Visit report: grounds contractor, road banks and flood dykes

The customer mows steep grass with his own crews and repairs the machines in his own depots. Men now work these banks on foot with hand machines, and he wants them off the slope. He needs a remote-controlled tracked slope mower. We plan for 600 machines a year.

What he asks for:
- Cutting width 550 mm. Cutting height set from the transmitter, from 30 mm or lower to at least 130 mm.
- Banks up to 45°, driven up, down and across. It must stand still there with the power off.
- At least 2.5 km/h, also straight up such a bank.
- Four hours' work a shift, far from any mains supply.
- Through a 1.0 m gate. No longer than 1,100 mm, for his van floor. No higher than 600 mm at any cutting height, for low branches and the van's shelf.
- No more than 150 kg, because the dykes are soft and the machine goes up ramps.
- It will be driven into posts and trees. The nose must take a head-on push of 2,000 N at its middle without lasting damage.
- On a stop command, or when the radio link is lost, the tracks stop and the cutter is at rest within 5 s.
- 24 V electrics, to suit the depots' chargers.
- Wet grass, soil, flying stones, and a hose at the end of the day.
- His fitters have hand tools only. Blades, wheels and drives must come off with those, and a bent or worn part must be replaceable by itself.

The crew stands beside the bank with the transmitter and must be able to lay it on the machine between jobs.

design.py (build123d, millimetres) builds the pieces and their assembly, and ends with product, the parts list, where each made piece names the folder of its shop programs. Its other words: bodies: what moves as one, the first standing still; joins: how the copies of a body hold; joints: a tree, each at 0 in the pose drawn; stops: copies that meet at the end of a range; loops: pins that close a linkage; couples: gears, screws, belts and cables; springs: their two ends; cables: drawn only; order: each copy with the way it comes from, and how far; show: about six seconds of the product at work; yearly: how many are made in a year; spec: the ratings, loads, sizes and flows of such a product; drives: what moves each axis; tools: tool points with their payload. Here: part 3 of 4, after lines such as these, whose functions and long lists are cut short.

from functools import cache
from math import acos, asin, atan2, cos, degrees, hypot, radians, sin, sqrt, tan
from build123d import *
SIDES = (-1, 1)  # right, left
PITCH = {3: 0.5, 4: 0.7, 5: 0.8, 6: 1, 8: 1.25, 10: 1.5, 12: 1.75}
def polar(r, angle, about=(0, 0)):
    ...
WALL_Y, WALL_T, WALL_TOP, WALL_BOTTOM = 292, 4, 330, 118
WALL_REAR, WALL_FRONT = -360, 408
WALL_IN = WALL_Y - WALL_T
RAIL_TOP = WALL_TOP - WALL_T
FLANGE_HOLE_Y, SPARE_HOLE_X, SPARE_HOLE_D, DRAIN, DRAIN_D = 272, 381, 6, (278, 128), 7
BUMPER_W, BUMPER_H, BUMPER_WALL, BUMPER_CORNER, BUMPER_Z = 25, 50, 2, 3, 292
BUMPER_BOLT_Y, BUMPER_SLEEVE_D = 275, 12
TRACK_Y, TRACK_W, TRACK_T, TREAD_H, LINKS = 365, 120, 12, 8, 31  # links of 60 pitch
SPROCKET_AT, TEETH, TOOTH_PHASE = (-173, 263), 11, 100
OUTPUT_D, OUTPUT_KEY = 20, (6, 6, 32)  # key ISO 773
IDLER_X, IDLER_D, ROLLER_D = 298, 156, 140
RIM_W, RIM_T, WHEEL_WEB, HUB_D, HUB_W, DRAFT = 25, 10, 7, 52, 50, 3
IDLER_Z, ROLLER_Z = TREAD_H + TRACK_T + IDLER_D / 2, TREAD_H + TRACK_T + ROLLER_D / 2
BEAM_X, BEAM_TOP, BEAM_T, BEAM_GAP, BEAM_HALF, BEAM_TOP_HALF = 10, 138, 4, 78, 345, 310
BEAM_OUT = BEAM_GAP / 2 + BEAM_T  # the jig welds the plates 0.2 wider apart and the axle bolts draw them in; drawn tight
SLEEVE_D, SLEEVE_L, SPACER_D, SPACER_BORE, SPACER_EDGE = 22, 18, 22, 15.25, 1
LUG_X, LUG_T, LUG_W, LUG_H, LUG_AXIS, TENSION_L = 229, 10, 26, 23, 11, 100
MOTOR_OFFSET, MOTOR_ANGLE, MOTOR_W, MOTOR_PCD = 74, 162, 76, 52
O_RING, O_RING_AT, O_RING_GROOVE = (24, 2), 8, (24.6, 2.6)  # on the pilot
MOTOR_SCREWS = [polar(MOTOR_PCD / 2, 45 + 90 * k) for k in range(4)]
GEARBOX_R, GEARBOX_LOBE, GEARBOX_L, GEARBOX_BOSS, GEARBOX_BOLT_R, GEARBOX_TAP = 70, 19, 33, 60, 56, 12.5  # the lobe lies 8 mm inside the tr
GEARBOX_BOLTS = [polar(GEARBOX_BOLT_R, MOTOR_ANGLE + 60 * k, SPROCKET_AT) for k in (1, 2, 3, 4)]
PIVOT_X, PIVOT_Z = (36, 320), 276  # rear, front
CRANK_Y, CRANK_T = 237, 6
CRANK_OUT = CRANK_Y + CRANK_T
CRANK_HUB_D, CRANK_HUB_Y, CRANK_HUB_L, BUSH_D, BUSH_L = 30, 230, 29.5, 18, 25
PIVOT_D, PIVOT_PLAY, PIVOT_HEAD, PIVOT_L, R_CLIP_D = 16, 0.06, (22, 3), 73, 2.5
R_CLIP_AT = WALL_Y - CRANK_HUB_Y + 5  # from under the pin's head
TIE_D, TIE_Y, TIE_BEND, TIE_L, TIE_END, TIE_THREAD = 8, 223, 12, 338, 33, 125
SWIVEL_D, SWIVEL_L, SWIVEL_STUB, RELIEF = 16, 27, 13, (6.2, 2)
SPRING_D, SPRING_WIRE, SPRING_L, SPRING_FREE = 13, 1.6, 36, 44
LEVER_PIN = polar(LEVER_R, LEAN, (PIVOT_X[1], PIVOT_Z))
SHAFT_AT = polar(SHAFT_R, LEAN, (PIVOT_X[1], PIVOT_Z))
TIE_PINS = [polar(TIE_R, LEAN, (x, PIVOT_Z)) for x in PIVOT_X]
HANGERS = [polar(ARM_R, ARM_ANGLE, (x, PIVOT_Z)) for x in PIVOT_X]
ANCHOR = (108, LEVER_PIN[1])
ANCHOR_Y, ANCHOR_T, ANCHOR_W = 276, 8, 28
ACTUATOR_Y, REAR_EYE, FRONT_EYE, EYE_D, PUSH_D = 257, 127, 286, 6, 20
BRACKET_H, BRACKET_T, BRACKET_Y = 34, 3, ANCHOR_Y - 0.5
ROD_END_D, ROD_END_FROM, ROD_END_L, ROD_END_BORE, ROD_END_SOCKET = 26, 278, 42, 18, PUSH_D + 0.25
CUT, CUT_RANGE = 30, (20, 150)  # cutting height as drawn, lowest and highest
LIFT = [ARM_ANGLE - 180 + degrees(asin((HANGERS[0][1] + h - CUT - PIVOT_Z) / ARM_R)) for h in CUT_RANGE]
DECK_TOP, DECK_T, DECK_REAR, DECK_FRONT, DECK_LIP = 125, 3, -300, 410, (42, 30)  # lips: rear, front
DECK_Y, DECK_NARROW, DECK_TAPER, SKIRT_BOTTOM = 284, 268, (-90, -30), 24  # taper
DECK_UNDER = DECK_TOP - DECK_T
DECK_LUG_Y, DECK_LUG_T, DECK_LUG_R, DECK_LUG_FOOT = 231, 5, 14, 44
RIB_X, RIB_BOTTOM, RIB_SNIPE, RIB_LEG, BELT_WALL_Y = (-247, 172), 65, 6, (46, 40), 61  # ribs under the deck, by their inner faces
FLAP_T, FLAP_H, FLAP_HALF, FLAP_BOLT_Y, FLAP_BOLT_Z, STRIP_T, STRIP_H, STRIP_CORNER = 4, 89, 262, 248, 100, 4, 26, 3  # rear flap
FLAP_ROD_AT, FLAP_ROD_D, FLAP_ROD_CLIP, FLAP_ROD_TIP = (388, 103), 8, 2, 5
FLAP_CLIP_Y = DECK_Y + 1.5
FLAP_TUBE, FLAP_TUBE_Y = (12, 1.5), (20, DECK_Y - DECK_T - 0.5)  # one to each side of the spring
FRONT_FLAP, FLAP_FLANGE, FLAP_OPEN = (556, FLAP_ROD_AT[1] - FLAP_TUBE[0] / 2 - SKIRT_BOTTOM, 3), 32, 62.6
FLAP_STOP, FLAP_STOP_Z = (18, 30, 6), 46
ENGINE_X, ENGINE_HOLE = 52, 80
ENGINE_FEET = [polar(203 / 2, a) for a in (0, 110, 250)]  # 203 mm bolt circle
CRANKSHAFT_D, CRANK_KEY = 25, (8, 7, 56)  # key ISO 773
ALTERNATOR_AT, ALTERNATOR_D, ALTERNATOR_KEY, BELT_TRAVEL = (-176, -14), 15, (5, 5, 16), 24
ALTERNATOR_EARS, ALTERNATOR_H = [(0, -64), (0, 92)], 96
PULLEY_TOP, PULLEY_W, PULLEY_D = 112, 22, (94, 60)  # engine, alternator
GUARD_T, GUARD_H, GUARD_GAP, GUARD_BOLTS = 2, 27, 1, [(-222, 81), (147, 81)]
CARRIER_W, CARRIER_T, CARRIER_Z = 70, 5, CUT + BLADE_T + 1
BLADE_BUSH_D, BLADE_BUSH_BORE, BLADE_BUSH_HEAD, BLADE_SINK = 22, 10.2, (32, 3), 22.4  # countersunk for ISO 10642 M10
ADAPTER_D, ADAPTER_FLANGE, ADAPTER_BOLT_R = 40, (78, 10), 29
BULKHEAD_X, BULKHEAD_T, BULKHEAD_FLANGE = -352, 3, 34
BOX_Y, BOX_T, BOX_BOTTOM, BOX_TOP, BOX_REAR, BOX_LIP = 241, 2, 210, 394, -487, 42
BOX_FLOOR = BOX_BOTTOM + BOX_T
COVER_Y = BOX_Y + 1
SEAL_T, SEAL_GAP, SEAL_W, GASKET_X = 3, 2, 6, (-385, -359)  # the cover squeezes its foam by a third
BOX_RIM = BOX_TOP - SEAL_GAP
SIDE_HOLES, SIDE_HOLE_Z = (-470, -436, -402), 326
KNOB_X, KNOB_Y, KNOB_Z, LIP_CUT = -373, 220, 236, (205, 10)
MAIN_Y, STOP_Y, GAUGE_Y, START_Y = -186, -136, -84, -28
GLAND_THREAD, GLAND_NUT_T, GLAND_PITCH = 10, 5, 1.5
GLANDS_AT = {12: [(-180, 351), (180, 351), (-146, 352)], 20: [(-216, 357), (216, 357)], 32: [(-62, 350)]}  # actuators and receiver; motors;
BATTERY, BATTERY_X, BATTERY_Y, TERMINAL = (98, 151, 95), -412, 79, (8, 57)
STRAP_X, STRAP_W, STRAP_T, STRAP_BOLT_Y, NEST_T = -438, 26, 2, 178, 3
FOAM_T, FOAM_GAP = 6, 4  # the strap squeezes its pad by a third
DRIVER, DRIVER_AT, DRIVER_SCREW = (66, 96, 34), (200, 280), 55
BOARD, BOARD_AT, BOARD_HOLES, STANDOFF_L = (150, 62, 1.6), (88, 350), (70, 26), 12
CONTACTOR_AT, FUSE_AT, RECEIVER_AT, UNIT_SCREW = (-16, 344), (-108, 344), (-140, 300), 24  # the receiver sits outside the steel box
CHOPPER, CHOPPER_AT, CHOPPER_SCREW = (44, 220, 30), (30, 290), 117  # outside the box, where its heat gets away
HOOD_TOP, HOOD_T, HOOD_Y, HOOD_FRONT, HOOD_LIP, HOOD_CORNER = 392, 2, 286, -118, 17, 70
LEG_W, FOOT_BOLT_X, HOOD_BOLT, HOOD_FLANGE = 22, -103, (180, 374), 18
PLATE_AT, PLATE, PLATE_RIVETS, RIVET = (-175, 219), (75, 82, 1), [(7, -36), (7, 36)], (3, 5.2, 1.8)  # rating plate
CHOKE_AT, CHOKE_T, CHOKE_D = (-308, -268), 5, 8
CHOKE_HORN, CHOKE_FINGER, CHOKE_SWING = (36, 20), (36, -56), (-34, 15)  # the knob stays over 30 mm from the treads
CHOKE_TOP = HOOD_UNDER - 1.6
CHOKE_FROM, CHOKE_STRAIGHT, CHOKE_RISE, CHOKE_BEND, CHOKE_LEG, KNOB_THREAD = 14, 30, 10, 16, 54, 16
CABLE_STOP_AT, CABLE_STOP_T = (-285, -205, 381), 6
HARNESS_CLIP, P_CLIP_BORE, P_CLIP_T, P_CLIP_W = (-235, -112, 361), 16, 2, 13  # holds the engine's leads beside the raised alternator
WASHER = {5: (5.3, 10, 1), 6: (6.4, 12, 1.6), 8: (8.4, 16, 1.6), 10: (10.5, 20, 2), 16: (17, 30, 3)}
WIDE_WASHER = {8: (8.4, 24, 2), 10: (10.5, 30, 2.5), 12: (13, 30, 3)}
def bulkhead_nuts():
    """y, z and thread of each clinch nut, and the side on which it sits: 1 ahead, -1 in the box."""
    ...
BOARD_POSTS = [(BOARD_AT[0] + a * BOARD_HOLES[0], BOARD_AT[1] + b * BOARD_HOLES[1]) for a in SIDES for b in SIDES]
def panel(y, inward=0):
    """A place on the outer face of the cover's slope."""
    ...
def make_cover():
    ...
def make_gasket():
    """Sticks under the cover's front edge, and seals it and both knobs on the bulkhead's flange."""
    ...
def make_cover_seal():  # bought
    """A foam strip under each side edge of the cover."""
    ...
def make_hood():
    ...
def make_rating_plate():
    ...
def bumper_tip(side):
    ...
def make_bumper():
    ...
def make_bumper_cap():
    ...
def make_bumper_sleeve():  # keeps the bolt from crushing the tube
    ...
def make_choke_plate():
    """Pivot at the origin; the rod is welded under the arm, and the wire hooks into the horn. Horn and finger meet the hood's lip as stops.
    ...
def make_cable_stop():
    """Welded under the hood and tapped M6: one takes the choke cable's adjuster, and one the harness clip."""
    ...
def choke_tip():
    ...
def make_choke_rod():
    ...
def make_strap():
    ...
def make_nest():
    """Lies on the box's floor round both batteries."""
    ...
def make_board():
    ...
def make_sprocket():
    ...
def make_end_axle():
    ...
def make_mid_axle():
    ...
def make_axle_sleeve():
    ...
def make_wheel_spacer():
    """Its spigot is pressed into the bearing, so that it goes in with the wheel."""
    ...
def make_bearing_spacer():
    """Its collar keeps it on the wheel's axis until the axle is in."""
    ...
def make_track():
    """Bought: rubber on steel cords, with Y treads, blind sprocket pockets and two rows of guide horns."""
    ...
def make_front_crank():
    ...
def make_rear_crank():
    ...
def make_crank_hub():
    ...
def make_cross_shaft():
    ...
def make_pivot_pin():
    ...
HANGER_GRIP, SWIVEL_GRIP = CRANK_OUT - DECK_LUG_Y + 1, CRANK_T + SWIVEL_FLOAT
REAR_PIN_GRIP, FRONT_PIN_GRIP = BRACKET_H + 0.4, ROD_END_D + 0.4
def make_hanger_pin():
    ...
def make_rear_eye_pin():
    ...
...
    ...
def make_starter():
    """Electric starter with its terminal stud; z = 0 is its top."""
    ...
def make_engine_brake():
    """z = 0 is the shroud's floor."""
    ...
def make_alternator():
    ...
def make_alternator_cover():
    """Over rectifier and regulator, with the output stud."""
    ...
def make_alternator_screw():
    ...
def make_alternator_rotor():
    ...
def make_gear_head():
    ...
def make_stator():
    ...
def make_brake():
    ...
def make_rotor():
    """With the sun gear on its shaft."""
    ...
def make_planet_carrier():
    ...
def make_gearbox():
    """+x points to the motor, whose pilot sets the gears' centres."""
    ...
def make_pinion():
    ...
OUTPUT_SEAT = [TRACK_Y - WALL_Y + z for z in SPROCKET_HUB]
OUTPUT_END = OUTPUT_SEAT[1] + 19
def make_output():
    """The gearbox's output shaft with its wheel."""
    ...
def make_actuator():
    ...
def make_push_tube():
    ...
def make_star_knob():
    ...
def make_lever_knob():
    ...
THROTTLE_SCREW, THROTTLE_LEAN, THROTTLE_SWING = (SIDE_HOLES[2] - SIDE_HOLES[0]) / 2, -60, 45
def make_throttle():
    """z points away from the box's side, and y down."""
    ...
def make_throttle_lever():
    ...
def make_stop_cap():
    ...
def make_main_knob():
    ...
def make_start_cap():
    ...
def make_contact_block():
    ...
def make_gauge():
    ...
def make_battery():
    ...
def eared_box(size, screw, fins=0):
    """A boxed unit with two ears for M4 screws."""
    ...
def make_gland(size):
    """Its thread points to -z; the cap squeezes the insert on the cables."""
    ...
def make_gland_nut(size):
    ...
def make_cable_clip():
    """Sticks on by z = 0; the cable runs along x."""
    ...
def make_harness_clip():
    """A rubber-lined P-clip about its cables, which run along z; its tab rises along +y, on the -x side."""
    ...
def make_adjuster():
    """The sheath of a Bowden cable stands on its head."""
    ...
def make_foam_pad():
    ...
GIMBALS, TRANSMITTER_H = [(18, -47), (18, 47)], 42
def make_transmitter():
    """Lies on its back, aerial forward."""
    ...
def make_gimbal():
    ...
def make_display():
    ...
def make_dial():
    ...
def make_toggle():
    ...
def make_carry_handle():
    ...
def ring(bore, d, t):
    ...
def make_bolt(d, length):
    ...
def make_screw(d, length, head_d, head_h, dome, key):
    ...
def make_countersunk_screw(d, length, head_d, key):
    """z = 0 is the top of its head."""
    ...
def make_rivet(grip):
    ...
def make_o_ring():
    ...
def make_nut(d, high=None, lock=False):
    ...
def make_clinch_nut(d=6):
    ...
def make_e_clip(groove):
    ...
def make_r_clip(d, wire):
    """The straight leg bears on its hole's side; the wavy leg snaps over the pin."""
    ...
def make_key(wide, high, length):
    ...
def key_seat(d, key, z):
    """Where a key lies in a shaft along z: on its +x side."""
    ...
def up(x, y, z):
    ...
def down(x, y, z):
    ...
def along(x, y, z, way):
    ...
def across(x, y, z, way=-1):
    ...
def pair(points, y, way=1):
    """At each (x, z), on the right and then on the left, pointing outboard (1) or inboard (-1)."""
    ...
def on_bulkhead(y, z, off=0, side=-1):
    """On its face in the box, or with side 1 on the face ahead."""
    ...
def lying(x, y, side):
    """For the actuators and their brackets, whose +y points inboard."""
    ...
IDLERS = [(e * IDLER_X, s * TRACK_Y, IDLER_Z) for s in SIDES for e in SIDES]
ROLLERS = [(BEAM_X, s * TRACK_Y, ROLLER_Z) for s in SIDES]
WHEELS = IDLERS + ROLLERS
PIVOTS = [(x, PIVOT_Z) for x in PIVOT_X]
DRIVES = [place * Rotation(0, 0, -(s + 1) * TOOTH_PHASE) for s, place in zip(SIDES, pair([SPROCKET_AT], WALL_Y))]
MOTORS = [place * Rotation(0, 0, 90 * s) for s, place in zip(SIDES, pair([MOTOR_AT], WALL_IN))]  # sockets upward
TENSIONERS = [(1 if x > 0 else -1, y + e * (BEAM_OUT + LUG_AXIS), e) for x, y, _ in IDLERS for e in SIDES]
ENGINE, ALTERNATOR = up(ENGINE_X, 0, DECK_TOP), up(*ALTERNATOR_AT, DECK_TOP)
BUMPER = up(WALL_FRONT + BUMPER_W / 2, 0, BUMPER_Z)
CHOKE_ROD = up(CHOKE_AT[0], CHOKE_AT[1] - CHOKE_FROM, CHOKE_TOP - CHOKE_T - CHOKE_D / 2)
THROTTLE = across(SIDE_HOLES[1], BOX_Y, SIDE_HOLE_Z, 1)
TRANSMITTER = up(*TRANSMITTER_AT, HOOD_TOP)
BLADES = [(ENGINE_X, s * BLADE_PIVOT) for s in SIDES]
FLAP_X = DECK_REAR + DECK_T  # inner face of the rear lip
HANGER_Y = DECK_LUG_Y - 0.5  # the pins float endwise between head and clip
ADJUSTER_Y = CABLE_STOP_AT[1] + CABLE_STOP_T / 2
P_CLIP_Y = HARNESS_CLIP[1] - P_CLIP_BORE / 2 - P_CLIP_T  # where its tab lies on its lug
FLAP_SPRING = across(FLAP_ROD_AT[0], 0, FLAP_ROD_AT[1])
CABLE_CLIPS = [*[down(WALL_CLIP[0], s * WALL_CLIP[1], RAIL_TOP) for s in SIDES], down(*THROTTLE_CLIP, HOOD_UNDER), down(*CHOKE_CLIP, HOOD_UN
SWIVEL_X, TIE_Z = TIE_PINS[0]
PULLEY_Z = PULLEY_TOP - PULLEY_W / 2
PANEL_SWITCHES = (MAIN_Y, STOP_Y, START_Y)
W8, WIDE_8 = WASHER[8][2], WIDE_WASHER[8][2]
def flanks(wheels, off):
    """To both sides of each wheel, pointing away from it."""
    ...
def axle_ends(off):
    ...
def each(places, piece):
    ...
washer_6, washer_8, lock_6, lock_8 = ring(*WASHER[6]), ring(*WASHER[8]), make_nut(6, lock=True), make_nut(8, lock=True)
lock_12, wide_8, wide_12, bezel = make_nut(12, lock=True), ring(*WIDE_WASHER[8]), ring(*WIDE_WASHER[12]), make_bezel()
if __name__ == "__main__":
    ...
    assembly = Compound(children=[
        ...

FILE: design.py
        *each([across(*at) for at in WHEELS], make_bearing_spacer()),  # Bearing spacer
        *each(flanks(WHEELS, HUB_W / 2), make_wheel_spacer()),  # Wheel spacer
        *each([across(*at) for at in IDLERS], make_end_axle()),  # End axle
        *each([across(*at) for at in ROLLERS], make_mid_axle()),  # Middle axle
        *each(flanks(IDLERS, BEAM_OUT), make_axle_sleeve()),  # Axle sleeve
        *each(axle_ends(0), wide_8),  # Axle washer
        *each(axle_ends(WIDE_8), make_bolt(8, 20)),  # Axle bolt
        *each([along(end * (IDLER_X - SLEEVE_D / 2 - TENSION_L), y, IDLER_Z, -end) * Rotation(0, 0, 30) for end, y, _ in TENSIONERS], make_bolt(10, TENSION_L)),  # Tension bolt
        *each([along(BEAM_X + end * (LUG_X - LUG_T / 2), y, IDLER_Z, -end) * Rotation(0, 0, 30) for end, y, _ in TENSIONERS], make_nut(10)),  # Tension nut
        *each([up(0, s * TRACK_Y, 0) for s in SIDES], make_track()),  # Track

        *each(MOTORS, make_stator()),  # Motor stator
        *each(MOTORS, make_rotor()),  # Motor rotor
        *each(MOTORS, make_brake()),  # Motor brake
        *each(MOTORS, make_gear_head()),  # Gear head
        *each(MOTORS, make_planet_carrier()),  # Planet carrier
        *each([m * up(0, 0, O_RING_AT) for m in MOTORS], make_o_ring()),  # Pilot seal
        *each([m * up(x, y, WALL_T) for m in MOTORS for x, y in MOTOR_SCREWS], make_screw(5, 12, 8.5, 5, 0.5, 4)),  # Motor screw
        *each([p * Rotation(0, 0, -s * MOTOR_ANGLE) for s, p in zip(SIDES, pair([SPROCKET_AT], WALL_Y))], make_gearbox()),  # Gearbox case
        *each([m * up(0, 0, WALL_T) for m in MOTORS], make_pinion()),  # Gearbox pinion
        *each(DRIVES, make_output()),  # Gearbox output
        *each(pair(GEARBOX_BOLTS, WALL_IN, -1), washer_8),  # Gearbox washer
        *each(pair(GEARBOX_BOLTS, WALL_IN - W8, -1), make_screw(8, 16, 14, 4.4, 4, 5)),  # Gearbox screw
        *each([d * key_seat(OUTPUT_D, OUTPUT_KEY, sum(OUTPUT_SEAT) / 2) for d in DRIVES], make_key(*OUTPUT_KEY)),  # Sprocket key
        *each([d * up(0, 0, TRACK_Y - WALL_Y) for d in DRIVES], make_sprocket()),  # Sprocket
        *each([d * up(0, 0, OUTPUT_SEAT[1]) for d in DRIVES], wide_12),  # Sprocket washer
        *each([d * up(0, 0, OUTPUT_SEAT[1] + WIDE_WASHER[12][2]) for d in DRIVES], lock_12),  # Sprocket nut

        *each([across(PIVOT_X[1], s * (CRANK_Y + CRANK_T / 2), PIVOT_Z) for s in SIDES], make_front_crank()),  # Front crank
        *each([across(PIVOT_X[0], s * (CRANK_Y + CRANK_T / 2), PIVOT_Z) for s in SIDES], make_rear_crank()),  # Rear crank
        across(SHAFT_AT[0], 0, SHAFT_AT[1]) * make_cross_shaft(),  # Cross shaft-1
        *each(pair(PIVOTS, CRANK_HUB_Y), make_crank_hub()),  # Crank hub
        *each(pair(PIVOTS, CRANK_HUB_Y + (CRANK_HUB_L - BUSH_L) / 2), ring(PIVOT_D + 0.02, BUSH_D + 0.04, BUSH_L)),  # Pivot bush
        *each(pair(PIVOTS, WALL_Y), make_pivot_pin()),  # Pivot pin
        *each(pair(PIVOTS, CRANK_HUB_Y - 0.3, -1), ring(*WASHER[16])),  # Pivot washer
        *each(pair(PIVOTS, WALL_Y - R_CLIP_AT), make_r_clip(PIVOT_D - PIVOT_PLAY, R_CLIP_D)),  # R-clip
        *each(pair(TIE_PINS[1:], TIE_Y), make_tie_rod()),  # Tie rod
        *each(pair(TIE_PINS[1:], CRANK_OUT + 0.5), lock_8),  # Tie end nut
        *each(pair(TIE_PINS[:1], CRANK_Y, -1), make_swivel()),  # Swivel
        *each(pair(TIE_PINS[:1], CRANK_Y + SWIVEL_GRIP), wide_8),  # Swivel washer
        *each(pair(TIE_PINS[:1], CRANK_Y + SWIVEL_GRIP + WIDE_8), lock_8),  # Swivel nut
        *each([along(SWIVEL_X + x, s * TIE_Y, TIE_Z, 1) for s in SIDES for x in (-SWIVEL_D / 2 - W8, SWIVEL_D / 2, SWIVEL_D / 2 + W8 + SPRING_L)], washer_8),  # Tie washer
        *each([along(SWIVEL_X - SWIVEL_D / 2 - W8, s * TIE_Y, TIE_Z, -1) for s in SIDES], lock_8),  # Levelling nut
        *each([along(SWIVEL_X + SWIVEL_D / 2 + W8, s * TIE_Y, TIE_Z, 1) for s in SIDES], make_tie_spring()),  # Tie spring
        *each([along(SWIVEL_X + SWIVEL_D / 2 + 2 * W8 + SPRING_L, s * TIE_Y, TIE_Z, 1) for s in SIDES], lock_8),  # Spring nut
        *each([lying(ANCHOR[0], BRACKET_Y, s) for s in SIDES], make_bracket()),  # Actuator bracket
        *each(pair([ANCHOR], ANCHOR_Y, -1), make_anchor_sleeve()),  # Anchor sleeve
        *each(pair([ANCHOR], ANCHOR_Y - ANCHOR_SLEEVE_L, -1), wide_8),  # Anchor washer
        *each(pair([ANCHOR], ANCHOR_Y - ANCHOR_SLEEVE_L - WIDE_8, -1), make_bolt(8, 25)),  # Anchor bolt
        *each(pair([ANCHOR], ANCHOR_Y + ANCHOR_T), lock_8),  # Anchor nut
        *each([lying(REAR_EYE, ACTUATOR_Y, s) for s in SIDES], make_actuator()),  # Actuator
        *each([lying(REAR_EYE, ACTUATOR_Y, s) for s in SIDES], make_push_tube()),  # Push tube
        *each([along(ROD_END_FROM, s * ACTUATOR_Y, ANCHOR[1], 1) * Rotation(0, 0, 90) for s in SIDES], make_rod_end()),  # Rod end
        *each([up(REAR_EYE, s * ACTUATOR_Y, ANCHOR[1] + BRACKET_H / 2) for s in SIDES], make_rear_eye_pin()),  # Rear eye pin
        *each([up(FRONT_EYE, s * ACTUATOR_Y, ANCHOR[1] + ROD_END_D / 2) for s in SIDES], make_front_eye_pin()),  # Front eye pin
        *each([down(x, s * ACTUATOR_Y, ANCHOR[1] - z) for s in SIDES for x, z in ((REAR_EYE, REAR_PIN_GRIP - BRACKET_H / 2), (FRONT_EYE, FRONT_PIN_GRIP - ROD_END_D / 2))], make_e_clip(4)),  # Eye clip
        *each(pair([LEVER_PIN], CRANK_OUT), make_lever_sleeve()),  # Lever sleeve
        *each(pair([LEVER_PIN], CRANK_OUT + LEVER_SLEEVE_L), wide_8),  # Lever washer
        *each(pair([LEVER_PIN], CRANK_OUT + LEVER_SLEEVE_L + WIDE_8), make_bolt(8, 50)),  # Lever bolt
        *each(pair([LEVER_PIN], CRANK_Y, -1), lock_8),  # Lever nut

        Location() * make_deck(),  # Deck-1
        Location() * make_skirt(-1),  # Right skirt-1
        Location() * make_skirt(1),  # Left skirt-1
        along(RIB_X[1], 0, 0, 1) * make_front_rib(),  # Front rib-1
        along(RIB_X[0], 0, 0, -1) * make_rear_rib(),  # Rear rib-1
        *each([across(0, s * (BELT_WALL_Y + DECK_T / 2) + DECK_T / 2, 0) for s in SIDES], make_belt_wall()),  # Belt wall
        *each([along(ENGINE_X, 0, 0, s) for s in SIDES], make_side_rib()),  # Side rib
        *each([along(FLAP_ROD_AT[0] - (FRONT_FLAP[2] + FLAP_STOP[2]) / 2, s * (DECK_Y - DECK_T), FLAP_STOP_Z, -s) for s in SIDES], make_flap_stop()),  # Flap stop
        *each([across(HANGERS[1][0], s * (DECK_LUG_Y + DECK_LUG_T / 2), HANGERS[1][1]) for s in SIDES], make_deck_lug()),  # Deck lug
        *each([across(HANGERS[0][0], s * (DECK_LUG_Y + DECK_LUG_T / 2), HANGERS[0][1]) for s in SIDES], make_rear_deck_lug()),  # Rear deck lug
        *each(pair(HANGERS, HANGER_Y, -1), make_hanger_pin()),  # Hanger pin
        *each(pair(HANGERS, HANGER_Y + HANGER_GRIP), make_e_clip(8)),  # Hanger clip
        along(FLAP_X, 0, FLAP_BOLT_Z, 1) * make_rear_flap(),  # Rear flap-1
        along(FLAP_X + FLAP_T, 0, FLAP_BOLT_Z, 1) * make_flap_strip(),  # Flap strip-1
        *each([along(DECK_REAR, s * FLAP_BOLT_Y, FLAP_BOLT_Z, -1) for s in SIDES], make_bolt(6, 20)),  # Flap bolt
        *each([along(FLAP_X + FLAP_T + STRIP_T, s * FLAP_BOLT_Y, FLAP_BOLT_Z, 1) for s in SIDES], lock_6),  # Flap nut
        across(FLAP_ROD_AT[0], 0, FLAP_ROD_AT[1]) * make_flap_rod(),  # Flap rod-1
        *each([place * Rotation(0, 0, 180) for place in pair([FLAP_ROD_AT], FLAP_CLIP_Y)], make_r_clip(FLAP_ROD_D, FLAP_ROD_CLIP)),  # Flap clip
        *each(pair([FLAP_ROD_AT], FLAP_TUBE_Y[0]), make_flap_tube()),  # Flap tube
        FLAP_SPRING * make_flap_spring(),  # Flap spring-1
        along(FLAP_ROD_AT[0], 0, FLAP_ROD_AT[1] - FLAP_TUBE[0] / 2, 1) * make_front_flap(),  # Front flap-1
        ENGINE * make_engine_block(),  # Engine block-1
        ENGINE * make_crankshaft(),  # Crankshaft-1
        ENGINE * make_shroud(),  # Engine shroud-1
        ENGINE * up(0, 0, SHROUD_Z[1]) * make_recoil(),  # Recoil starter-1
        *each([ENGINE * up(*polar(RECOIL_R + 1, 120 * k), SHROUD_Z[1] + RECOIL_EAR[1]) for k in range(3)], make_recoil_nut()),  # Recoil nut
        *each([ENGINE * Location((SHROUD_SCREW[0], s * SHROUD_SCREW[1], SHROUD_SCREW[2]), -s * SHROUD_SKEW) * across(0, 0, 0, s) for s in SIDES], make_shroud_screw()),  # Shroud screw
        ENGINE * up(-68, -68, SHROUD_Z[1] + 24) * make_starter_handle(),  # Starter handle-1

        ENGINE * make_tank(),  # Fuel tank-1
        ENGINE * up(*FUEL_CAP_AT, 218) * make_fuel_cap(),  # Fuel cap-1
        ENGINE * make_oil_filler(),  # Oil filler-1
        ENGINE * make_air_filter(),  # Air filter-1
        ENGINE * make_muffler(),  # Muffler-1
        ENGINE * up(*STARTER_AT, SHROUD_Z[0]) * make_starter(),  # Starter motor-1
        ENGINE * up(0, 0, SHROUD_Z[0]) * make_engine_brake(),  # Engine brake-1
        *each([down(ENGINE_X + x, y, DECK_UNDER) for x, y in ENGINE_FEET], washer_8),  # Engine washer
        *each([down(ENGINE_X + x, y, DECK_UNDER - W8) for x, y in ENGINE_FEET], make_bolt(8, 20)),  # Engine bolt
        ALTERNATOR * make_alternator(),  # Alternator-1
        ALTERNATOR * up(0, 0, ALTERNATOR_H) * make_alternator_cover(),  # Alternator cover-1
        *each([ALTERNATOR * Rotation(0, 0, 42.5 + 90 * k) * along(57, 0, ALTERNATOR_H + 14, 1) for k in range(4)], make_alternator_screw()),  # Alternator screw
        ALTERNATOR * make_alternator_rotor(),  # Alternator rotor-1
        *each([ALTERNATOR * down(*ear, -DECK_T) for ear in ALTERNATOR_EARS], washer_8),  # Alternator washer
        *each([ALTERNATOR * down(*ear, -DECK_T - W8) for ear in ALTERNATOR_EARS], make_bolt(8, 16)),  # Alternator bolt
        up(*ALTERNATOR_AT, 0) * key_seat(ALTERNATOR_D, ALTERNATOR_KEY, PULLEY_Z) * make_key(*ALTERNATOR_KEY),  # Alternator key-1
        up(*ALTERNATOR_AT, PULLEY_Z) * make_alternator_pulley(),  # Alternator pulley-1
        down(*ALTERNATOR_AT, PULLEY_TOP - PULLEY_W) * wide_12,  # Pulley washer-1
        down(*ALTERNATOR_AT, PULLEY_TOP - PULLEY_W - WIDE_WASHER[12][2]) * lock_12,  # Pulley nut-1
        up(ENGINE_X, 0, 0) * key_seat(CRANKSHAFT_D, CRANK_KEY, CRANK_KEY_Z) * make_key(*CRANK_KEY),  # Crankshaft key-1
        up(ENGINE_X, 0, PULLEY_Z) * make_engine_pulley(),  # Engine pulley-1
        up(ENGINE_X, 0, PULLEY_Z) * make_belt(),  # V-belt-1
        Location() * make_guard(),  # Belt guard-1
        *each(pair(GUARD_BOLTS, BELT_WALL_Y - GUARD_T, -1), make_clinch_nut()),  # Guard nut
        *each(pair(GUARD_BOLTS, BELT_WALL_Y + DECK_T), make_bolt(6, 10)),  # Guard bolt
        up(ENGINE_X, 0, CARRIER_Z + CARRIER_T) * make_adapter(),  # Blade adapter-1
        Location((ENGINE_X, 0, CARRIER_Z), 90) * make_carrier(),  # Blade carrier-1
        *each([down(ENGINE_X, s * ADAPTER_BOLT_R, CARRIER_Z) for s in SIDES], make_bolt(8, 16)),  # Drive bolt
        down(ENGINE_X, 0, CARRIER_Z) * ring(10.5, 40, 4),  # Centre washer-1
        down(ENGINE_X, 0, CARRIER_Z - 4) * make_bolt(10, 35),  # Centre bolt-1
        *each([Location((x, y, CUT), 90 * s) for s, (x, y) in zip(SIDES, BLADES)], make_blade()),  # Blade
        *each([down(x, y, CUT) for x, y in BLADES], make_blade_bush()),  # Blade bush
        *each([down(x, y, CUT - BLADE_BUSH_HEAD[1]) for x, y in BLADES], make_countersunk_screw(10, 25, BLADE_SINK, 6)),  # Blade bolt
        *each([up(x, y, CARRIER_Z + CARRIER_T) for x, y in BLADES], make_nut(10, 10)),  # Blade nut

        *each([up(BATTERY_X, s * BATTERY_Y, BOX_FLOOR) for s in SIDES], make_battery()),  # Battery
        up(BATTERY_X, 0, BOX_FLOOR) * make_nest(),  # Battery nest-1
        up(STRAP_X, 0, BOX_FLOOR + NEST_T) * make_strap(),  # Battery strap-1
        up(STRAP_X, 0, BOX_FLOOR + BATTERY[2] + FOAM_GAP) * make_foam_pad(),  # Strap pad-1
        *each([up(STRAP_X, s * STRAP_BOLT_Y, BOX_FLOOR + NEST_T + STRAP_T) for s in SIDES], make_bolt(6, 16)),  # Strap bolt
        *each([down(STRAP_X, s * STRAP_BOLT_Y, BOX_BOTTOM) for s in SIDES], lock_6),  # Strap nut
        *each([on_bulkhead(s * DRIVER_AT[0], DRIVER_AT[1]) for s in SIDES], eared_box(DRIVER, DRIVER_SCREW, 7)),  # Motor driver
        on_bulkhead(*CONTACTOR_AT) * eared_box((36, 34, 40), UNIT_SCREW),  # Contactor-1
        on_bulkhead(*FUSE_AT) * eared_box((28, 34, 26), UNIT_SCREW),  # Fuse holder-1
        on_bulkhead(*RECEIVER_AT, side=1) * eared_box((26, 34, 14), UNIT_SCREW),  # Receiver-1
        on_bulkhead(*CHOPPER_AT, side=1) * Rotation(0, 0, 90) * eared_box(CHOPPER, CHOPPER_SCREW, 5),  # Braking chopper-1
        *each([on_bulkhead(y, z, 3, -side) for y, z, size, side in bulkhead_nuts() if size == 4], make_screw(4, 8, 8, 3.1, 1.8, 2.5)),  # Unit screw
        *each([on_bulkhead(y, z, 0, side) for y, z, size, side in bulkhead_nuts() if size == 4], make_clinch_nut(4)),  # Unit nut
        *each([on_bulkhead(y, z, 0, side) for y, z, size, side in bulkhead_nuts() if size == 6], make_clinch_nut(6)),  # Hood nut
        *each([on_bulkhead(y, z, -BULKHEAD_T) for y, z in BOARD_POSTS], ring(3, 4.2, STANDOFF_L)),  # Standoff
        on_bulkhead(*BOARD_AT, STANDOFF_L - BULKHEAD_T) * make_board(),  # Control board-1
        *each([on_bulkhead(y, z, STANDOFF_L - BULKHEAD_T + BOARD[2]) for y, z in BOARD_POSTS], make_screw(3, 6, 5.6, 2.4, 1.3, 2)),  # Board screw
        *each([on_bulkhead(y, z, side=1) for y, z in GLANDS_AT[12]], make_gland(12)),  # Small gland
        *each([on_bulkhead(y, z) for y, z in GLANDS_AT[12]], make_gland_nut(12)),  # Small gland nut
        *each([on_bulkhead(y, z, side=1) for y, z in GLANDS_AT[20]], make_gland(20)),  # Motor gland
        *each([on_bulkhead(y, z) for y, z in GLANDS_AT[20]], make_gland_nut(20)),  # Motor gland nut
        *each([on_bulkhead(y, z, side=1) for y, z in GLANDS_AT[32]], make_gland(32)),  # Harness gland
        *each([on_bulkhead(y, z) for y, z in GLANDS_AT[32]], make_gland_nut(32)),  # Harness gland nut
        *each([down(KNOB_X, s * KNOB_Y, BOX_RIM - BULKHEAD_T) for s in SIDES] + [along(BOX_REAR + BOX_T, s * KNOB_Y, KNOB_Z, 1) for s in SIDES], make_clinch_nut()),  # Knob nut
        Location() * make_cover(),  # Box cover-1
        up(KNOB_X, 0, BOX_TOP - SEAL_T) * make_gasket(),  # Cover gasket-1
        *each([up(0, s * (COVER_Y - SEAL_W / 2), 0) for s in SIDES], make_cover_seal()),  # Cover seal
        *each([up(KNOB_X, s * KNOB_Y, BOX_TOP + BOX_T) for s in SIDES] + [along(BOX_REAR - BOX_T, s * KNOB_Y, KNOB_Z, -1) for s in SIDES], make_star_knob()),  # Star knob
        panel(MAIN_Y) * bezel,  # Main switch-1
        panel(MAIN_Y, -12) * make_main_knob(),  # Main switch knob-1
        panel(STOP_Y) * bezel,  # Stop button-1
        panel(STOP_Y, -12) * make_stop_cap(),  # Stop cap-1
        panel(START_Y) * bezel,  # Start button-1
        panel(START_Y, -12) * make_start_cap(),  # Start cap-1
        *each([panel(y, BOX_T) for y in PANEL_SWITCHES], make_contact_block()),  # Contact block
        panel(GAUGE_Y) * make_gauge(),  # Charge gauge-1
        panel(GAUGE_Y, BOX_T + 5) * ring(38, 46, 5),  # Gauge nut-1
        THROTTLE * make_throttle(),  # Throttle-1
        THROTTLE * make_throttle_lever(),  # Throttle lever-1
        *each([THROTTLE * down(s * THROTTLE_SCREW, 0, -BOX_T) for s in SIDES], make_screw(5, 12, 8.5, 5, 0.5, 4)),  # Throttle screw

        Location() * make_hood(),  # Hood-1
        up(*PLATE_AT, HOOD_TOP) * make_rating_plate(),  # Rating plate-1
        *each([up(*PLATE_AT, HOOD_TOP) * up(x, y, PLATE[2]) for x, y in PLATE_RIVETS], make_rivet(PLATE[2] + HOOD_T)),  # Plate rivet
        *each([up(FOOT_BOLT_X, s * FLANGE_HOLE_Y, WALL_TOP + HOOD_T) for s in SIDES], washer_6),  # Foot washer
        *each([up(FOOT_BOLT_X, s * FLANGE_HOLE_Y, WALL_TOP + HOOD_T + WASHER[6][2]) for s in SIDES], make_bolt(6, 16)),  # Foot bolt
        *each([down(FOOT_BOLT_X, s * FLANGE_HOLE_Y, RAIL_TOP) for s in SIDES], lock_6),  # Foot nut
        *each([along(BULKHEAD_X + HOOD_T, s * HOOD_BOLT[0], HOOD_BOLT[1], 1) for s in SIDES], make_bolt(6, 10)),  # Hood bolt
        *each([across(*CABLE_STOP_AT, 1), across(HARNESS_CLIP[0], P_CLIP_Y - CABLE_STOP_T / 2, CABLE_STOP_AT[2], 1)], make_cable_stop()),  # Cable stop
        across(CABLE_STOP_AT[0], ADJUSTER_Y, CABLE_STOP_AT[2], 1) * make_nut(6, 3),  # Adjuster nut-1
        across(CABLE_STOP_AT[0], ADJUSTER_Y + 8, CABLE_STOP_AT[2], 1) * make_adjuster(),  # Cable adjuster-1
        along(*HARNESS_CLIP, 1) * make_harness_clip(),  # Harness clip-1
        across(HARNESS_CLIP[0], P_CLIP_Y + P_CLIP_T, CABLE_STOP_AT[2], 1) * make_bolt(6, 10),  # Clip bolt-1
        *each(CABLE_CLIPS, make_cable_clip()),  # Cable clip
        up(*CHOKE_AT, CHOKE_TOP - CHOKE_T) * make_choke_plate(),  # Choke plate-1
        CHOKE_ROD * make_choke_rod(),  # Choke rod-1
        CHOKE_ROD * choke_tip().offset(-KNOB_THREAD).location * make_lever_knob(),  # Choke knob-1
        up(*CHOKE_AT, CHOKE_TOP) * washer_6,  # Friction washer-1
        down(*CHOKE_AT, CHOKE_TOP - CHOKE_T) * ring(6.4, 12, 0.5),  # Wave washer-1
        up(*CHOKE_AT, HOOD_TOP) * make_bolt(6, 20),  # Choke bolt-1
        down(*CHOKE_AT, CHOKE_TOP - CHOKE_T - 0.5) * lock_6,  # Choke nut-1
        BUMPER * make_bumper(),  # Bumper-1
        *each([BUMPER * bumper_tip(s).location for s in SIDES], make_bumper_cap()),  # Bumper cap
        *each([along(WALL_FRONT + BUMPER_WALL, s * BUMPER_BOLT_Y, BUMPER_Z, 1) for s in SIDES], make_bumper_sleeve()),  # Bumper sleeve
        *each([along(WALL_FRONT + BUMPER_W, s * BUMPER_BOLT_Y, BUMPER_Z, 1) for s in SIDES], washer_8),  # Bumper washer
        *each([along(WALL_FRONT + BUMPER_W + W8, s * BUMPER_BOLT_Y, BUMPER_Z, 1) for s in SIDES], make_bolt(8, 35)),  # Bumper bolt

        TRANSMITTER * make_transmitter(),  # Transmitter-1
        *each([TRANSMITTER * up(x, y, TRANSMITTER_H - 6) for x, y in GIMBALS], make_gimbal()),  # Transmitter stick
        TRANSMITTER * up(-46, 0, TRANSMITTER_H - 2) * make_display(),  # Transmitter display-1
        *each([TRANSMITTER * up(46, s * 11, TRANSMITTER_H) for s in SIDES], make_dial()),  # Transmitter dial
        *each([TRANSMITTER * place for s in SIDES for place in (up(54, s * 54, TRANSMITTER_H), Plane((67, s * 68, 28), z_dir=(4, 3 * s, 0)).location)], make_toggle()),  # Transmitter switch
        TRANSMITTER * up(76, 0, 14) * make_carry_handle(),  # Transmitter handle-1
    ])


# ======== The product

YELLOW, BLACK, ZINC, IRON = "#f5b800 paint", "#17181b paint", "zinc steel", "#1d1e21 paint"
S235, S355, DC01, FREE, ALLOY = "mild steel S235", "structural steel S355", "steel DC01", "free-cutting steel 11SMnPb30", "alloy steel 42CrMo4"
PLASTIC, SHROUD, SILVER = "#17181b plastic", "#343a44 plastic", "aluminium"
ENGINE_UNIT = "petrol motor, four-stroke engine 224 cc 4.4 kW, vertical shaft, recoil and 24 V electric start, flywheel brake held off by a 24 V solenoid"
MOTOR_UNIT = "brushless motor 24 V 500 W 3000 rpm with Hall sensors, spring brake with hand release and planetary reducer 9:1"
GEARBOX_UNIT = "flat spur gearbox 5:1, sealed, on ball bearings"
ACTUATOR_UNIT = "linear actuator 24 V 60 W 1000 N, 68 mm stroke, self-locking screw, limit switches"
ALTERNATOR_UNIT = "self-exciting alternator 28 V 35 A with rectifier and regulator"
BEARING_UNIT = "sealed ball bearing 6003-2RS, 17 x 35 x 10"
RADIO_UNIT = "2.4 GHz radio transmitter, 10 channels"
THROTTLE_UNIT = "throttle control with friction pivot and Bowden cable"


def made(material, finish, *names):
    return {name: {"folder": name.lower().replace(" ", "_"), "material": material, "finish": finish} for name in names}


def standard(size, *names, **more):
    return {name: {"bought": size, **more} for name in names}


def unit(what, finish, grams, material="aluminium", **more):
    return {"bought": what, "finish": finish, "material": material, "grams": grams, **more}


def thread(d, start, end, male=False, pitch=None):
    return {"male": male, "d": d, "pitch": pitch or PITCH[d], "from": list(start), "to": list(end)}


BARREL = [thread(22, (0, 0, 0), (0, 0, -14), True, 1.5)]
GLAND_KINDS = [("Small", 12, "a 4 mm cable", 4), ("Motor", 20, "a 13 mm cable", 12), ("Harness", 32, "six 6 mm leads", 36)]
pieces = {
    **made(S235, YELLOW, "Right wall", "Left wall", "Right rail", "Left rail", "Rail cap", "Cross tube", "Track beam", "Inner plate", "Gusset", "Wall rib", "Wall brace", "Tension lug", "Anchor lug", "Bulkhead", "Hood", "Cable stop"),
    **made(DC01, YELLOW, "Box tray", "Box cover"),
    **made(S235, "#2a2c36 paint", "Bumper", "Bumper cap"),
    **made(S235, BLACK, "Deck", "Right skirt", "Left skirt", "Front rib", "Rear rib", "Belt wall", "Side rib", "Deck lug", "Rear deck lug", "Flap stop", "Flap strip", "Flap tube"),
    **made(S355, BLACK, "Front flap"),
    **made(DC01, BLACK, "Belt guard"),
    **made("cast iron", IRON, "Idler", "Roller"),
    **made("ductile iron", IRON, "Sprocket"),
    **made(S355, ZINC, "Front crank", "Rear crank", "Cross shaft"),
    **made(ALLOY, ZINC, "Tie rod"),
    **made(S235, ZINC, "Crank hub", "Actuator bracket", "Choke plate", "Choke rod", "Flap rod"),
    **made(DC01, ZINC, "Battery strap", "Battery nest"),
    **made("steel C45", ZINC, "End axle", "Middle axle", "Pivot pin", "Hanger pin", "Rear eye pin", "Front eye pin", "Blade adapter", "Blade bush"),
    **made(FREE, ZINC, "Swivel", "Rod end", "Anchor sleeve", "Lever sleeve", "Bumper sleeve", "Axle sleeve", "Wheel spacer", "Bearing spacer", "Engine pulley", "Alternator pulley"),
    **made("wear steel 450 HB", BLACK, "Blade"),
    **made("wear steel 450 HB", ZINC, "Blade carrier"),
    **made("aluminium 5052-H32", BLACK, "Rating plate"),
    **made("stainless spring steel 301", "stainless steel", "Flap spring"),
    **made("foam", "black rubber", "Cover gasket"),
    **made("stainless steel 304", "stainless steel", "Tie spring"),
    **made("rubber EPDM", "black rubber", "Rear flap"),
    **made("FR4", "green", "Control board"),
    # Bolts in tapped holes and clinch nuts go in with medium thread-locker; loose nuts have a nylon insert, or lock a setting.
    **standard("ISO4017 M6x10", "Hood bolt", "Guard bolt", "Clip bolt"),
    **standard("ISO4017 M6x16", "Foot bolt", "Strap bolt"),
    **standard("ISO4017 M6x20", "Flap bolt", "Choke bolt"),
    **standard("ISO4017 M8x16", "Alternator bolt", "Drive bolt"),
    **standard("ISO4017 M8x20", "Axle bolt", "Engine bolt"),
    **standard("ISO4017 M8x25", "Anchor bolt"),
    **standard("ISO4017 M8x35", "Bumper bolt"),
    **standard("ISO4017 M8x50", "Lever bolt"),
    **standard("ISO10642 M10x25", "Blade bolt"),  # class 10.9
    **standard("ISO4017 M10x35", "Centre bolt"),
    **standard("ISO4017 M10x100", "Tension bolt"),
    **standard("ISO4762 M5x12", "Motor screw", "Throttle screw"),
    **standard("ISO7380 M8x16", "Gearbox screw", finish="blackened steel"),
    **standard("ISO7045 M4x8", "Unit screw"),
    **standard("ISO7045 M3x6", "Board screw"),
    **standard("ISO4032 M10", "Tension nut"),
    **standard("ISO4035 M6", "Adjuster nut"),
    **standard("ISO7040 M6", "Flap nut", "Strap nut", "Choke nut", "Foot nut"),
    **standard("ISO7040 M8", "Tie end nut", "Levelling nut", "Spring nut", "Swivel nut", "Anchor nut", "Lever nut"),
    **standard("ISO7040 M12", "Sprocket nut", "Pulley nut"),
    **standard("ISO7089 M6", "Foot washer"),
    **standard("ISO7089 M8", "Gearbox washer", "Tie washer", "Engine washer", "Alternator washer", "Bumper washer"),
    **standard("ISO7089 M16", "Pivot washer"),
    **standard("NYLON M6", "Friction washer"),
    **standard("DIN137 M6", "Wave washer"),
    **standard("DIN6799 8", "Hanger clip"),
    **standard("DIN6799 4", "Eye clip"),
    **standard("CLINCH M4", "Unit nut"),
    **standard("CLINCH M6", "Guard nut", "Knob nut", "Hood nut"),
    **standard("STANDOFF M3x12", "Standoff"),
    **standard("RIVET 3x3", "Plate rivet"),
    **standard("ORING 24x2", "Pilot seal", material="rubber NBR"),
    "Blade nut": unit("all-metal lock nut ISO 7042 M10, class 10", ZINC, 12, "steel", threads=[thread(10, (0, 0, 0), (0, 0, 10))]),
    "Bearing outer ring": unit(BEARING_UNIT, "steel", 28, "steel"),
    "Bearing inner ring": unit(BEARING_UNIT, "steel", 11, "steel"),
    **{name: unit("wide washer ISO 7093, 8.4 x 24 x 2", ZINC, 6, "steel") for name in ("Axle washer", "Anchor washer", "Lever washer", "Swivel washer")},
    "Sprocket washer": unit("wide washer 13 x 30 x 3", ZINC, 13, "steel"),
    "Pulley washer": unit("wide washer 13 x 30 x 3", ZINC, 13, "steel"),
    "Centre washer": unit("blade washer 10.5 x 40 x 4", ZINC, 37, "steel"),
    "Circlip": unit("internal circlip DIN 472 35 x 1.5", "blackened steel", 3, "spring steel", flexible=True),
    "R-clip": unit("R-clip, 2.5 mm spring wire", ZINC, 4, "spring steel"),
    "Flap clip": unit("R-clip, 2 mm spring wire", ZINC, 1.5, "spring steel"),
    "Cable adjuster": unit("Bowden cable adjuster M6 x 25", ZINC, 6, "steel", threads=[thread(6, (0, 0, 0), (0, 0, -25), True)]),
    "Harness clip": unit("rubber-lined P-clip for 16 mm, DIN 3016", "black rubber", 10, "steel"),
    "Cable clip": unit("self-adhesive cable clip for 7 mm", PLASTIC, 1, "PA6"),
    "Strap pad": unit("self-adhesive EPDM foam strip 25 x 6", "black rubber", 7, "foam"),
    "Cover seal": unit("self-adhesive EPDM foam strip 6 x 3", "black rubber", 1, "foam"),
    "Pivot bush": unit("wrapped PTFE-lined bush 16 x 18 x 25", "bronze", 10, "bronze"),
    "Sprocket key": unit("parallel key 6 x 6 x 32", "steel", 9, "steel"),
    "Crankshaft key": unit("parallel key 8 x 7 x 56", "steel", 24, "steel"),
    "Alternator key": unit("parallel key 5 x 5 x 16", "steel", 3, "steel"),
    "Track": unit("rubber track belt 120 x 60 x 31, steel cords", "#23262d rubber", 5600, "rubber"),
    "V-belt": unit("cogged V-belt XPZ 687", "black rubber", 50, "rubber"),
    **{f"{name} gland": unit(f"cable gland M{d} x 1.5, IP68, for {what}", PLASTIC, grams, "PA6", threads=[thread(d, (0, 0, 0), (0, 0, -GLAND_THREAD), True, GLAND_PITCH)]) for name, d, what, grams in GLAND_KINDS},
    **{f"{name} gland nut": unit(f"lock nut M{d} x 1.5", PLASTIC, grams / 4, "PA6", threads=[thread(d, (0, 0, 0), (0, 0, GLAND_NUT_T), pitch=GLAND_PITCH)]) for name, d, _, grams in GLAND_KINDS},
    "Motor stator": unit(MOTOR_UNIT, BLACK, 1500, "steel"),
    "Motor rotor": unit(MOTOR_UNIT, "steel", 470, "steel"),
    "Motor brake": unit(MOTOR_UNIT, BLACK, 400, "steel"),
    "Gear head": unit(MOTOR_UNIT, SILVER, 650, threads=[thread(5, (x, y, 0), (x, y, -12)) for x, y in MOTOR_SCREWS]),
    "Planet carrier": unit(MOTOR_UNIT, "steel", 350, "steel"),
    "Gearbox case": unit(GEARBOX_UNIT, "dark grey paint", 1400, threads=[thread(8, (*p, 0), (*p, GEARBOX_TAP)) for p in (polar(GEARBOX_BOLT_R, 60 * k) for k in range(1, 6))]),
    "Gearbox pinion": unit(GEARBOX_UNIT, "steel", 75, "steel"),
    "Gearbox output": unit(GEARBOX_UNIT, "steel", 1500, "steel", threads=[thread(12, (0, 0, OUTPUT_END), (0, 0, OUTPUT_SEAT[1] - 1), True)]),
    "Actuator": unit(ACTUATOR_UNIT, "#dfe2e4 paint", 850),
    "Push tube": unit(ACTUATOR_UNIT, "chrome", 130, "stainless steel 304"),
    "Engine block": unit(ENGINE_UNIT, SILVER, 7000, threads=[thread(8, (x, y, 0), (x, y, 20)) for x, y in ENGINE_FEET]),
    "Crankshaft": unit(ENGINE_UNIT, "steel", 4200, "steel", threads=[thread(10, (0, 0, CRANK_END), (0, 0, CRANK_END + 36))]),
    "Engine shroud": unit(ENGINE_UNIT, SHROUD, 650, "PP"),
    "Recoil starter": unit(ENGINE_UNIT, SHROUD, 600, "steel"),
    "Starter handle": unit(ENGINE_UNIT, SHROUD, 35, "PP"),
    "Fuel tank": unit(ENGINE_UNIT, "#24272d plastic", 400, "HDPE"),
    "Fuel cap": unit(ENGINE_UNIT, SHROUD, 35, "HDPE"),
    "Oil filler": unit(ENGINE_UNIT, SHROUD, 50, "PA6"),
    "Air filter": unit(ENGINE_UNIT, SHROUD, 380, "PP"),
    "Muffler": unit(ENGINE_UNIT, "#24272d paint", 900, "steel"),
    "Starter motor": unit(ENGINE_UNIT, BLACK, 850, "steel"),
    "Engine brake": unit(ENGINE_UNIT, BLACK, 250, "steel"),
    "Recoil nut": unit(ENGINE_UNIT, ZINC, 4, "steel"),
    "Shroud screw": unit(ENGINE_UNIT, ZINC, 2, "steel"),
    "Alternator": unit(ALTERNATOR_UNIT, "grey paint", 2000, threads=[thread(8, (*ear, 0), (*ear, 14)) for ear in ALTERNATOR_EARS]),
    "Alternator cover": unit(ALTERNATOR_UNIT, "#24272d plastic", 350, "PA6"),
    "Alternator screw": unit(ALTERNATOR_UNIT, ZINC, 1, "steel"),
    "Alternator rotor": unit(ALTERNATOR_UNIT, "steel", 1500, "steel", threads=[thread(12, (0, 0, PULLEY_TOP - DECK_TOP - PULLEY_W - 20), (0, 0, PULLEY_TOP - DECK_TOP - PULLEY_W + 1), True)]),
    "Battery": unit("sealed lead-acid battery 12 V 12 Ah, M5 terminals under rubber boots", PLASTIC, 3700, "ABS"),
    "Motor driver": unit("brushless motor driver 24 V 45 A peak with Hall inputs and brake output", SILVER, 300),
    "Braking chopper": unit("sealed braking chopper, cuts in at 29 V, with a finned 1.5 ohm resistor", SILVER, 600),
    "Contactor": unit("contactor 24 V coil, 100 A", PLASTIC, 110, "PA6"),
    "Fuse holder": unit("two-way fuse holder with an 80 A and a 5 A fuse", PLASTIC, 45, "PA6"),
    "Receiver": unit("waterproof 2.4 GHz receiver 5 V with aerial and failsafe", PLASTIC, 15, "ABS"),
    "Star knob": unit("star knob 38 with M6 x 12 stud", PLASTIC, 18, "PA6", threads=[thread(6, (0, 0, 0), (0, 0, -12), True)]),
    "Choke knob": unit("tapered handle 26 x 52, M8", PLASTIC, 25, "bakelite", threads=[thread(8, (0, 0, 0), (0, 0, KNOB_THREAD))]),
    "Main switch": unit("22 mm rotary selector switch head", "chrome", 35, "zinc", threads=BARREL),
    "Main switch knob": unit("22 mm rotary selector switch head", PLASTIC, 6, "PA6"),
    "Stop button": unit("22 mm latching emergency stop button head", "chrome", 35, "zinc", threads=BARREL),
    "Stop cap": unit("22 mm latching emergency stop button head", "#d81e34 plastic", 12, "PA6"),
    "Start button": unit("22 mm push button head", "chrome", 35, "zinc", threads=BARREL),
    "Start cap": unit("22 mm push button head", "#18b070 plastic", 2, "PA6"),
    "Contact block": unit("switch contact block 24 V 10 A, two poles, with M22 collar", "grey plastic", 30, "PA6", threads=[thread(22, (0, 0, 0), (0, 0, -13), pitch=1.5)]),
    "Charge gauge": unit("round battery gauge 24 V", PLASTIC, 30, "ABS", threads=[thread(38, (0, 0, 0), (0, 0, -22), True, 1.5)]),
    "Gauge nut": unit("ring nut M38 x 1.5", PLASTIC, 4, "PA6", threads=[thread(38, (0, 0, 0), (0, 0, 5), pitch=1.5)]),
    "Throttle": unit(THROTTLE_UNIT, PLASTIC, 90, "PA6", threads=[thread(5, (s * THROTTLE_SCREW, 0, 0), (s * THROTTLE_SCREW, 0, 16)) for s in SIDES]),
    "Throttle lever": unit(THROTTLE_UNIT, PLASTIC, 25, "PA6"),
    "Transmitter": unit(RADIO_UNIT, "#dde6f0 plastic", 480, "ABS"),
    "Transmitter stick": unit(RADIO_UNIT, PLASTIC, 25, "ABS"),
    "Transmitter display": unit(RADIO_UNIT, "#3c4a3a plastic", 10, "glass"),
    "Transmitter dial": unit(RADIO_UNIT, PLASTIC, 2, "ABS"),
    "Transmitter switch": unit(RADIO_UNIT, "chrome", 2, "brass"),
    "Transmitter handle": unit(RADIO_UNIT, "chrome", 10, "steel"),
}
pieces["Swivel"]["threads"] = [thread(8, (0, 0, -SWIVEL_GRIP - SWIVEL_STUB), (0, 0, -SWIVEL_GRIP - RELIEF[1]), True)]
pieces["Cable stop"]["threads"] = [thread(6, (0, 0, CABLE_STOP_T / 2), (0, 0, -CABLE_STOP_T / 2))]


def copies(name, *numbers):
    return [f"{name}-{n}" for n in numbers]


def nth(n, *names):
    return [f"{name}-{n}" for name in names]


def put(what, way=None, travel=60):
    what = [what] if isinstance(what, str) else list(what)
    return {"put": what, "from": list(way), "travel": travel} if way else {"put": what}


def group(name, *steps):
    return {"group": name, "steps": list(steps)}


def hinge(name, on, at, axis, moves=None, **more):
    return {"name": name, "type": "hinge", "on": on, "moves": moves or name, "at": list(at), "axis": list(axis), **more}


def loop(a, b, point, y):
    return {"between": [a, b], "at": [point[0], y, point[1]], "axis": list(LEFT)}


FORE, AFT, LEFT, RIGHT, ABOVE, BELOW = (1, 0, 0), (-1, 0, 0), (0, 1, 0), (0, -1, 0), (0, 0, 1), (0, 0, -1)
HANDS = ((1, -1, "right"), (2, 1, "left"))  # copy number, side, name
WHEEL_NAMES = ["right rear idler", "right front idler", "left rear idler", "left front idler", "right roller", "left roller"]
WHEEL_COPIES = copies("Idler", 1, 2, 3, 4) + copies("Roller", 1, 2)
ENGINE_COPIES = [*nth(1, "Engine block", "Engine shroud", "Recoil starter", "Starter handle", "Fuel tank", "Fuel cap", "Oil filler", "Air filter", "Muffler", "Starter motor", "Engine brake"),
                 *copies("Recoil nut", 1, 2, 3), *copies("Shroud screw", 1, 2)]
FOUR = (1, 2, 3, 4)
ALTERNATOR_COPIES = [*nth(1, "Alternator", "Alternator cover"), *copies("Alternator screw", *FOUR)]
RADIO_COPIES = [*nth(1, "Transmitter", "Transmitter display", "Transmitter handle"), *copies("Transmitter stick", 1, 2), *copies("Transmitter dial", 1, 2), *copies("Transmitter switch", *FOUR)]
UNIT_NUTS, UNIT_SCREWS = (copies(name, *range(1, 13)) for name in ("Unit nut", "Unit screw"))  # the last four of each hold receiver and chopper
GLAND_COPIES, GLAND_NUTS = ([f"{name} {part}-{n + 1}" for name, d, *_ in GLAND_KINDS for n in range(len(GLANDS_AT[d]))] for part in ("gland", "gland nut"))

bodies = {
    "frame": ["Right wall-1"],
    "front cranks": ["Cross shaft-1", *copies("Crank hub", 2, 4), *copies("Pivot bush", 2, 4), *[c for n in (1, 2) for c in nth(n, "Front crank", "Lever sleeve", "Lever washer", "Lever bolt", "Lever nut")]],
    "deck": [
        *nth(1, "Deck", "Right skirt", "Left skirt", "Front rib", "Rear rib", "Rear flap", "Flap strip", "Flap rod", "Flap spring", "Belt guard", "V-belt"), *ENGINE_COPIES, *ALTERNATOR_COPIES,
        *[c for n in FOUR for c in nth(n, "Guard nut", "Guard bolt")], *copies("Hanger pin", 2, 4), *copies("Hanger clip", 2, 4),
        *[c for n in (1, 2) for c in nth(n, "Belt wall", "Side rib", "Deck lug", "Rear deck lug", "Flap stop", "Flap clip", "Flap bolt", "Flap nut", "Alternator washer", "Alternator bolt")],
        *[c for n in (1, 2, 3) for c in nth(n, "Engine washer", "Engine bolt")],
    ],
    "cutter": [*nth(1, "Crankshaft", "Crankshaft key", "Engine pulley", "Blade adapter", "Blade carrier", "Centre washer", "Centre bolt"), *[c for n in (1, 2) for c in nth(n, "Drive bolt", "Blade bush", "Blade bolt", "Blade nut")]],
    "alternator": nth(1, "Alternator rotor", "Alternator key", "Alternator pulley", "Pulley washer", "Pulley nut"),
    "front flap": ["Front flap-1", *copies("Flap tube", 1, 2)],
    "choke": nth(1, "Choke plate", "Choke rod", "Choke knob"),
    "throttle": ["Throttle lever-1"],
}
joints = [
    hinge("front cranks", "frame", (PIVOT_X[1], 0, PIVOT_Z), LEFT, range=LIFT),
    hinge("deck", "front cranks", (HANGERS[1][0], 0, HANGERS[1][1]), LEFT, range=[-LIFT[1], -LIFT[0]]),
    hinge("cutter", "deck", (ENGINE_X, 0, DECK_TOP), BELOW),
    hinge("alternator", "deck", (*ALTERNATOR_AT, DECK_TOP), BELOW),
    hinge("front flap", "deck", (FLAP_ROD_AT[0], 0, FLAP_ROD_AT[1]), LEFT, range=[-FLAP_OPEN, 0]),
    hinge("choke", "frame", (*CHOKE_AT, CHOKE_TOP), ABOVE, range=CHOKE_SWING, holds_by=["Friction washer-1", "Choke plate-1"]),
    hinge("throttle", "frame", (SIDE_HOLES[1], BOX_Y + 18, SIDE_HOLE_Z), RIGHT, range=[0, THROTTLE_SWING], holds_by=["Throttle-1", "Throttle lever-1"]),
]
# The cutter stores 2.3 kJ; the flywheel brake's 4 N m and the engine's drag stop it in 2.4 s
loops, drives = [], [{"joint": "cutter", "by": ["Engine block-1", "Crankshaft-1"], "rated": 13, "peak": 14, "speed": 18000, "brake": True}]
couples = [{"follows": "alternator", "drive": "cutter", "between": ["Alternator pulley-1", "Engine pulley-1"], "belt": "V-belt-1"}]
joins = [
    ["Box tray-1", "Bulkhead-1", "weld"], ["Choke rod-1", "Choke plate-1", "weld"], *[[stop, "Hood-1", "weld"] for stop in copies("Cable stop", 1, 2)],
    *[[rib, "Deck-1", "weld"] for rib in nth(1, "Front rib", "Rear rib")], *[[foam, "Box cover-1", "glue"] for foam in ("Cover gasket-1", *copies("Cover seal", 1, 2))],
    ["Transmitter-1", "Hood-1", "rests"],  # laid down between jobs; at work it is in the operator's hands
    *[[clip, base, "glue"] for clip, base in (("Cable clip-1", "Right wall-1"), ("Cable clip-2", "Left wall-1"), ("Cable clip-3", "Hood-1"), ("Cable clip-4", "Hood-1"), ("Strap pad-1", "Battery strap-1"))],
    *[[nut, "Bulkhead-1", "press"] for nut in [*UNIT_NUTS, *copies("Hood nut", 1, 2)]],
    *[[f"Flap clip-{n}", "Flap rod-1", "snap"] for n in (1, 2)],
    *[[f"Guard nut-{n}", "Belt guard-1", "press"] for n in FOUR],
    *[[f"Standoff-{n}", "Bulkhead-1", "press"] for n in FOUR],
    *[[f"Knob nut-{n}", "Bulkhead-1" if n < 3 else "Box tray-1", "press"] for n in FOUR],
    *[[f"Pivot bush-{n}", f"Crank hub-{n}", "press"] for n in FOUR],
    *[[f"Pivot pin-{n}", "Right wall-1" if n < 3 else "Left wall-1", "press"] for n in FOUR],
    *[[f"R-clip-{n}", f"Pivot pin-{n}", "snap"] for n in FOUR],
]
for k, (name, copy, at) in enumerate(zip(WHEEL_NAMES, WHEEL_COPIES, WHEELS)):
    rings = copies("Bearing outer ring", 2 * k + 1, 2 * k + 2)
    bodies[name] = [copy, *rings, *copies("Circlip", 2 * k + 1, 2 * k + 2)]
    joints.append(hinge(name, "frame", at, LEFT))
    joins += [[r, copy, "press"] for r in rings] + [[*nth(m, "Wheel spacer", "Bearing inner ring"), "press"] for m in (2 * k + 1, 2 * k + 2)]
    n, _, hand = HANDS[at[1] > 0]
    couples.append({"follows": name, "drive": f"{hand} track", "between": [copy, f"Sprocket-{n}"], "belt": f"Track-{n}"})
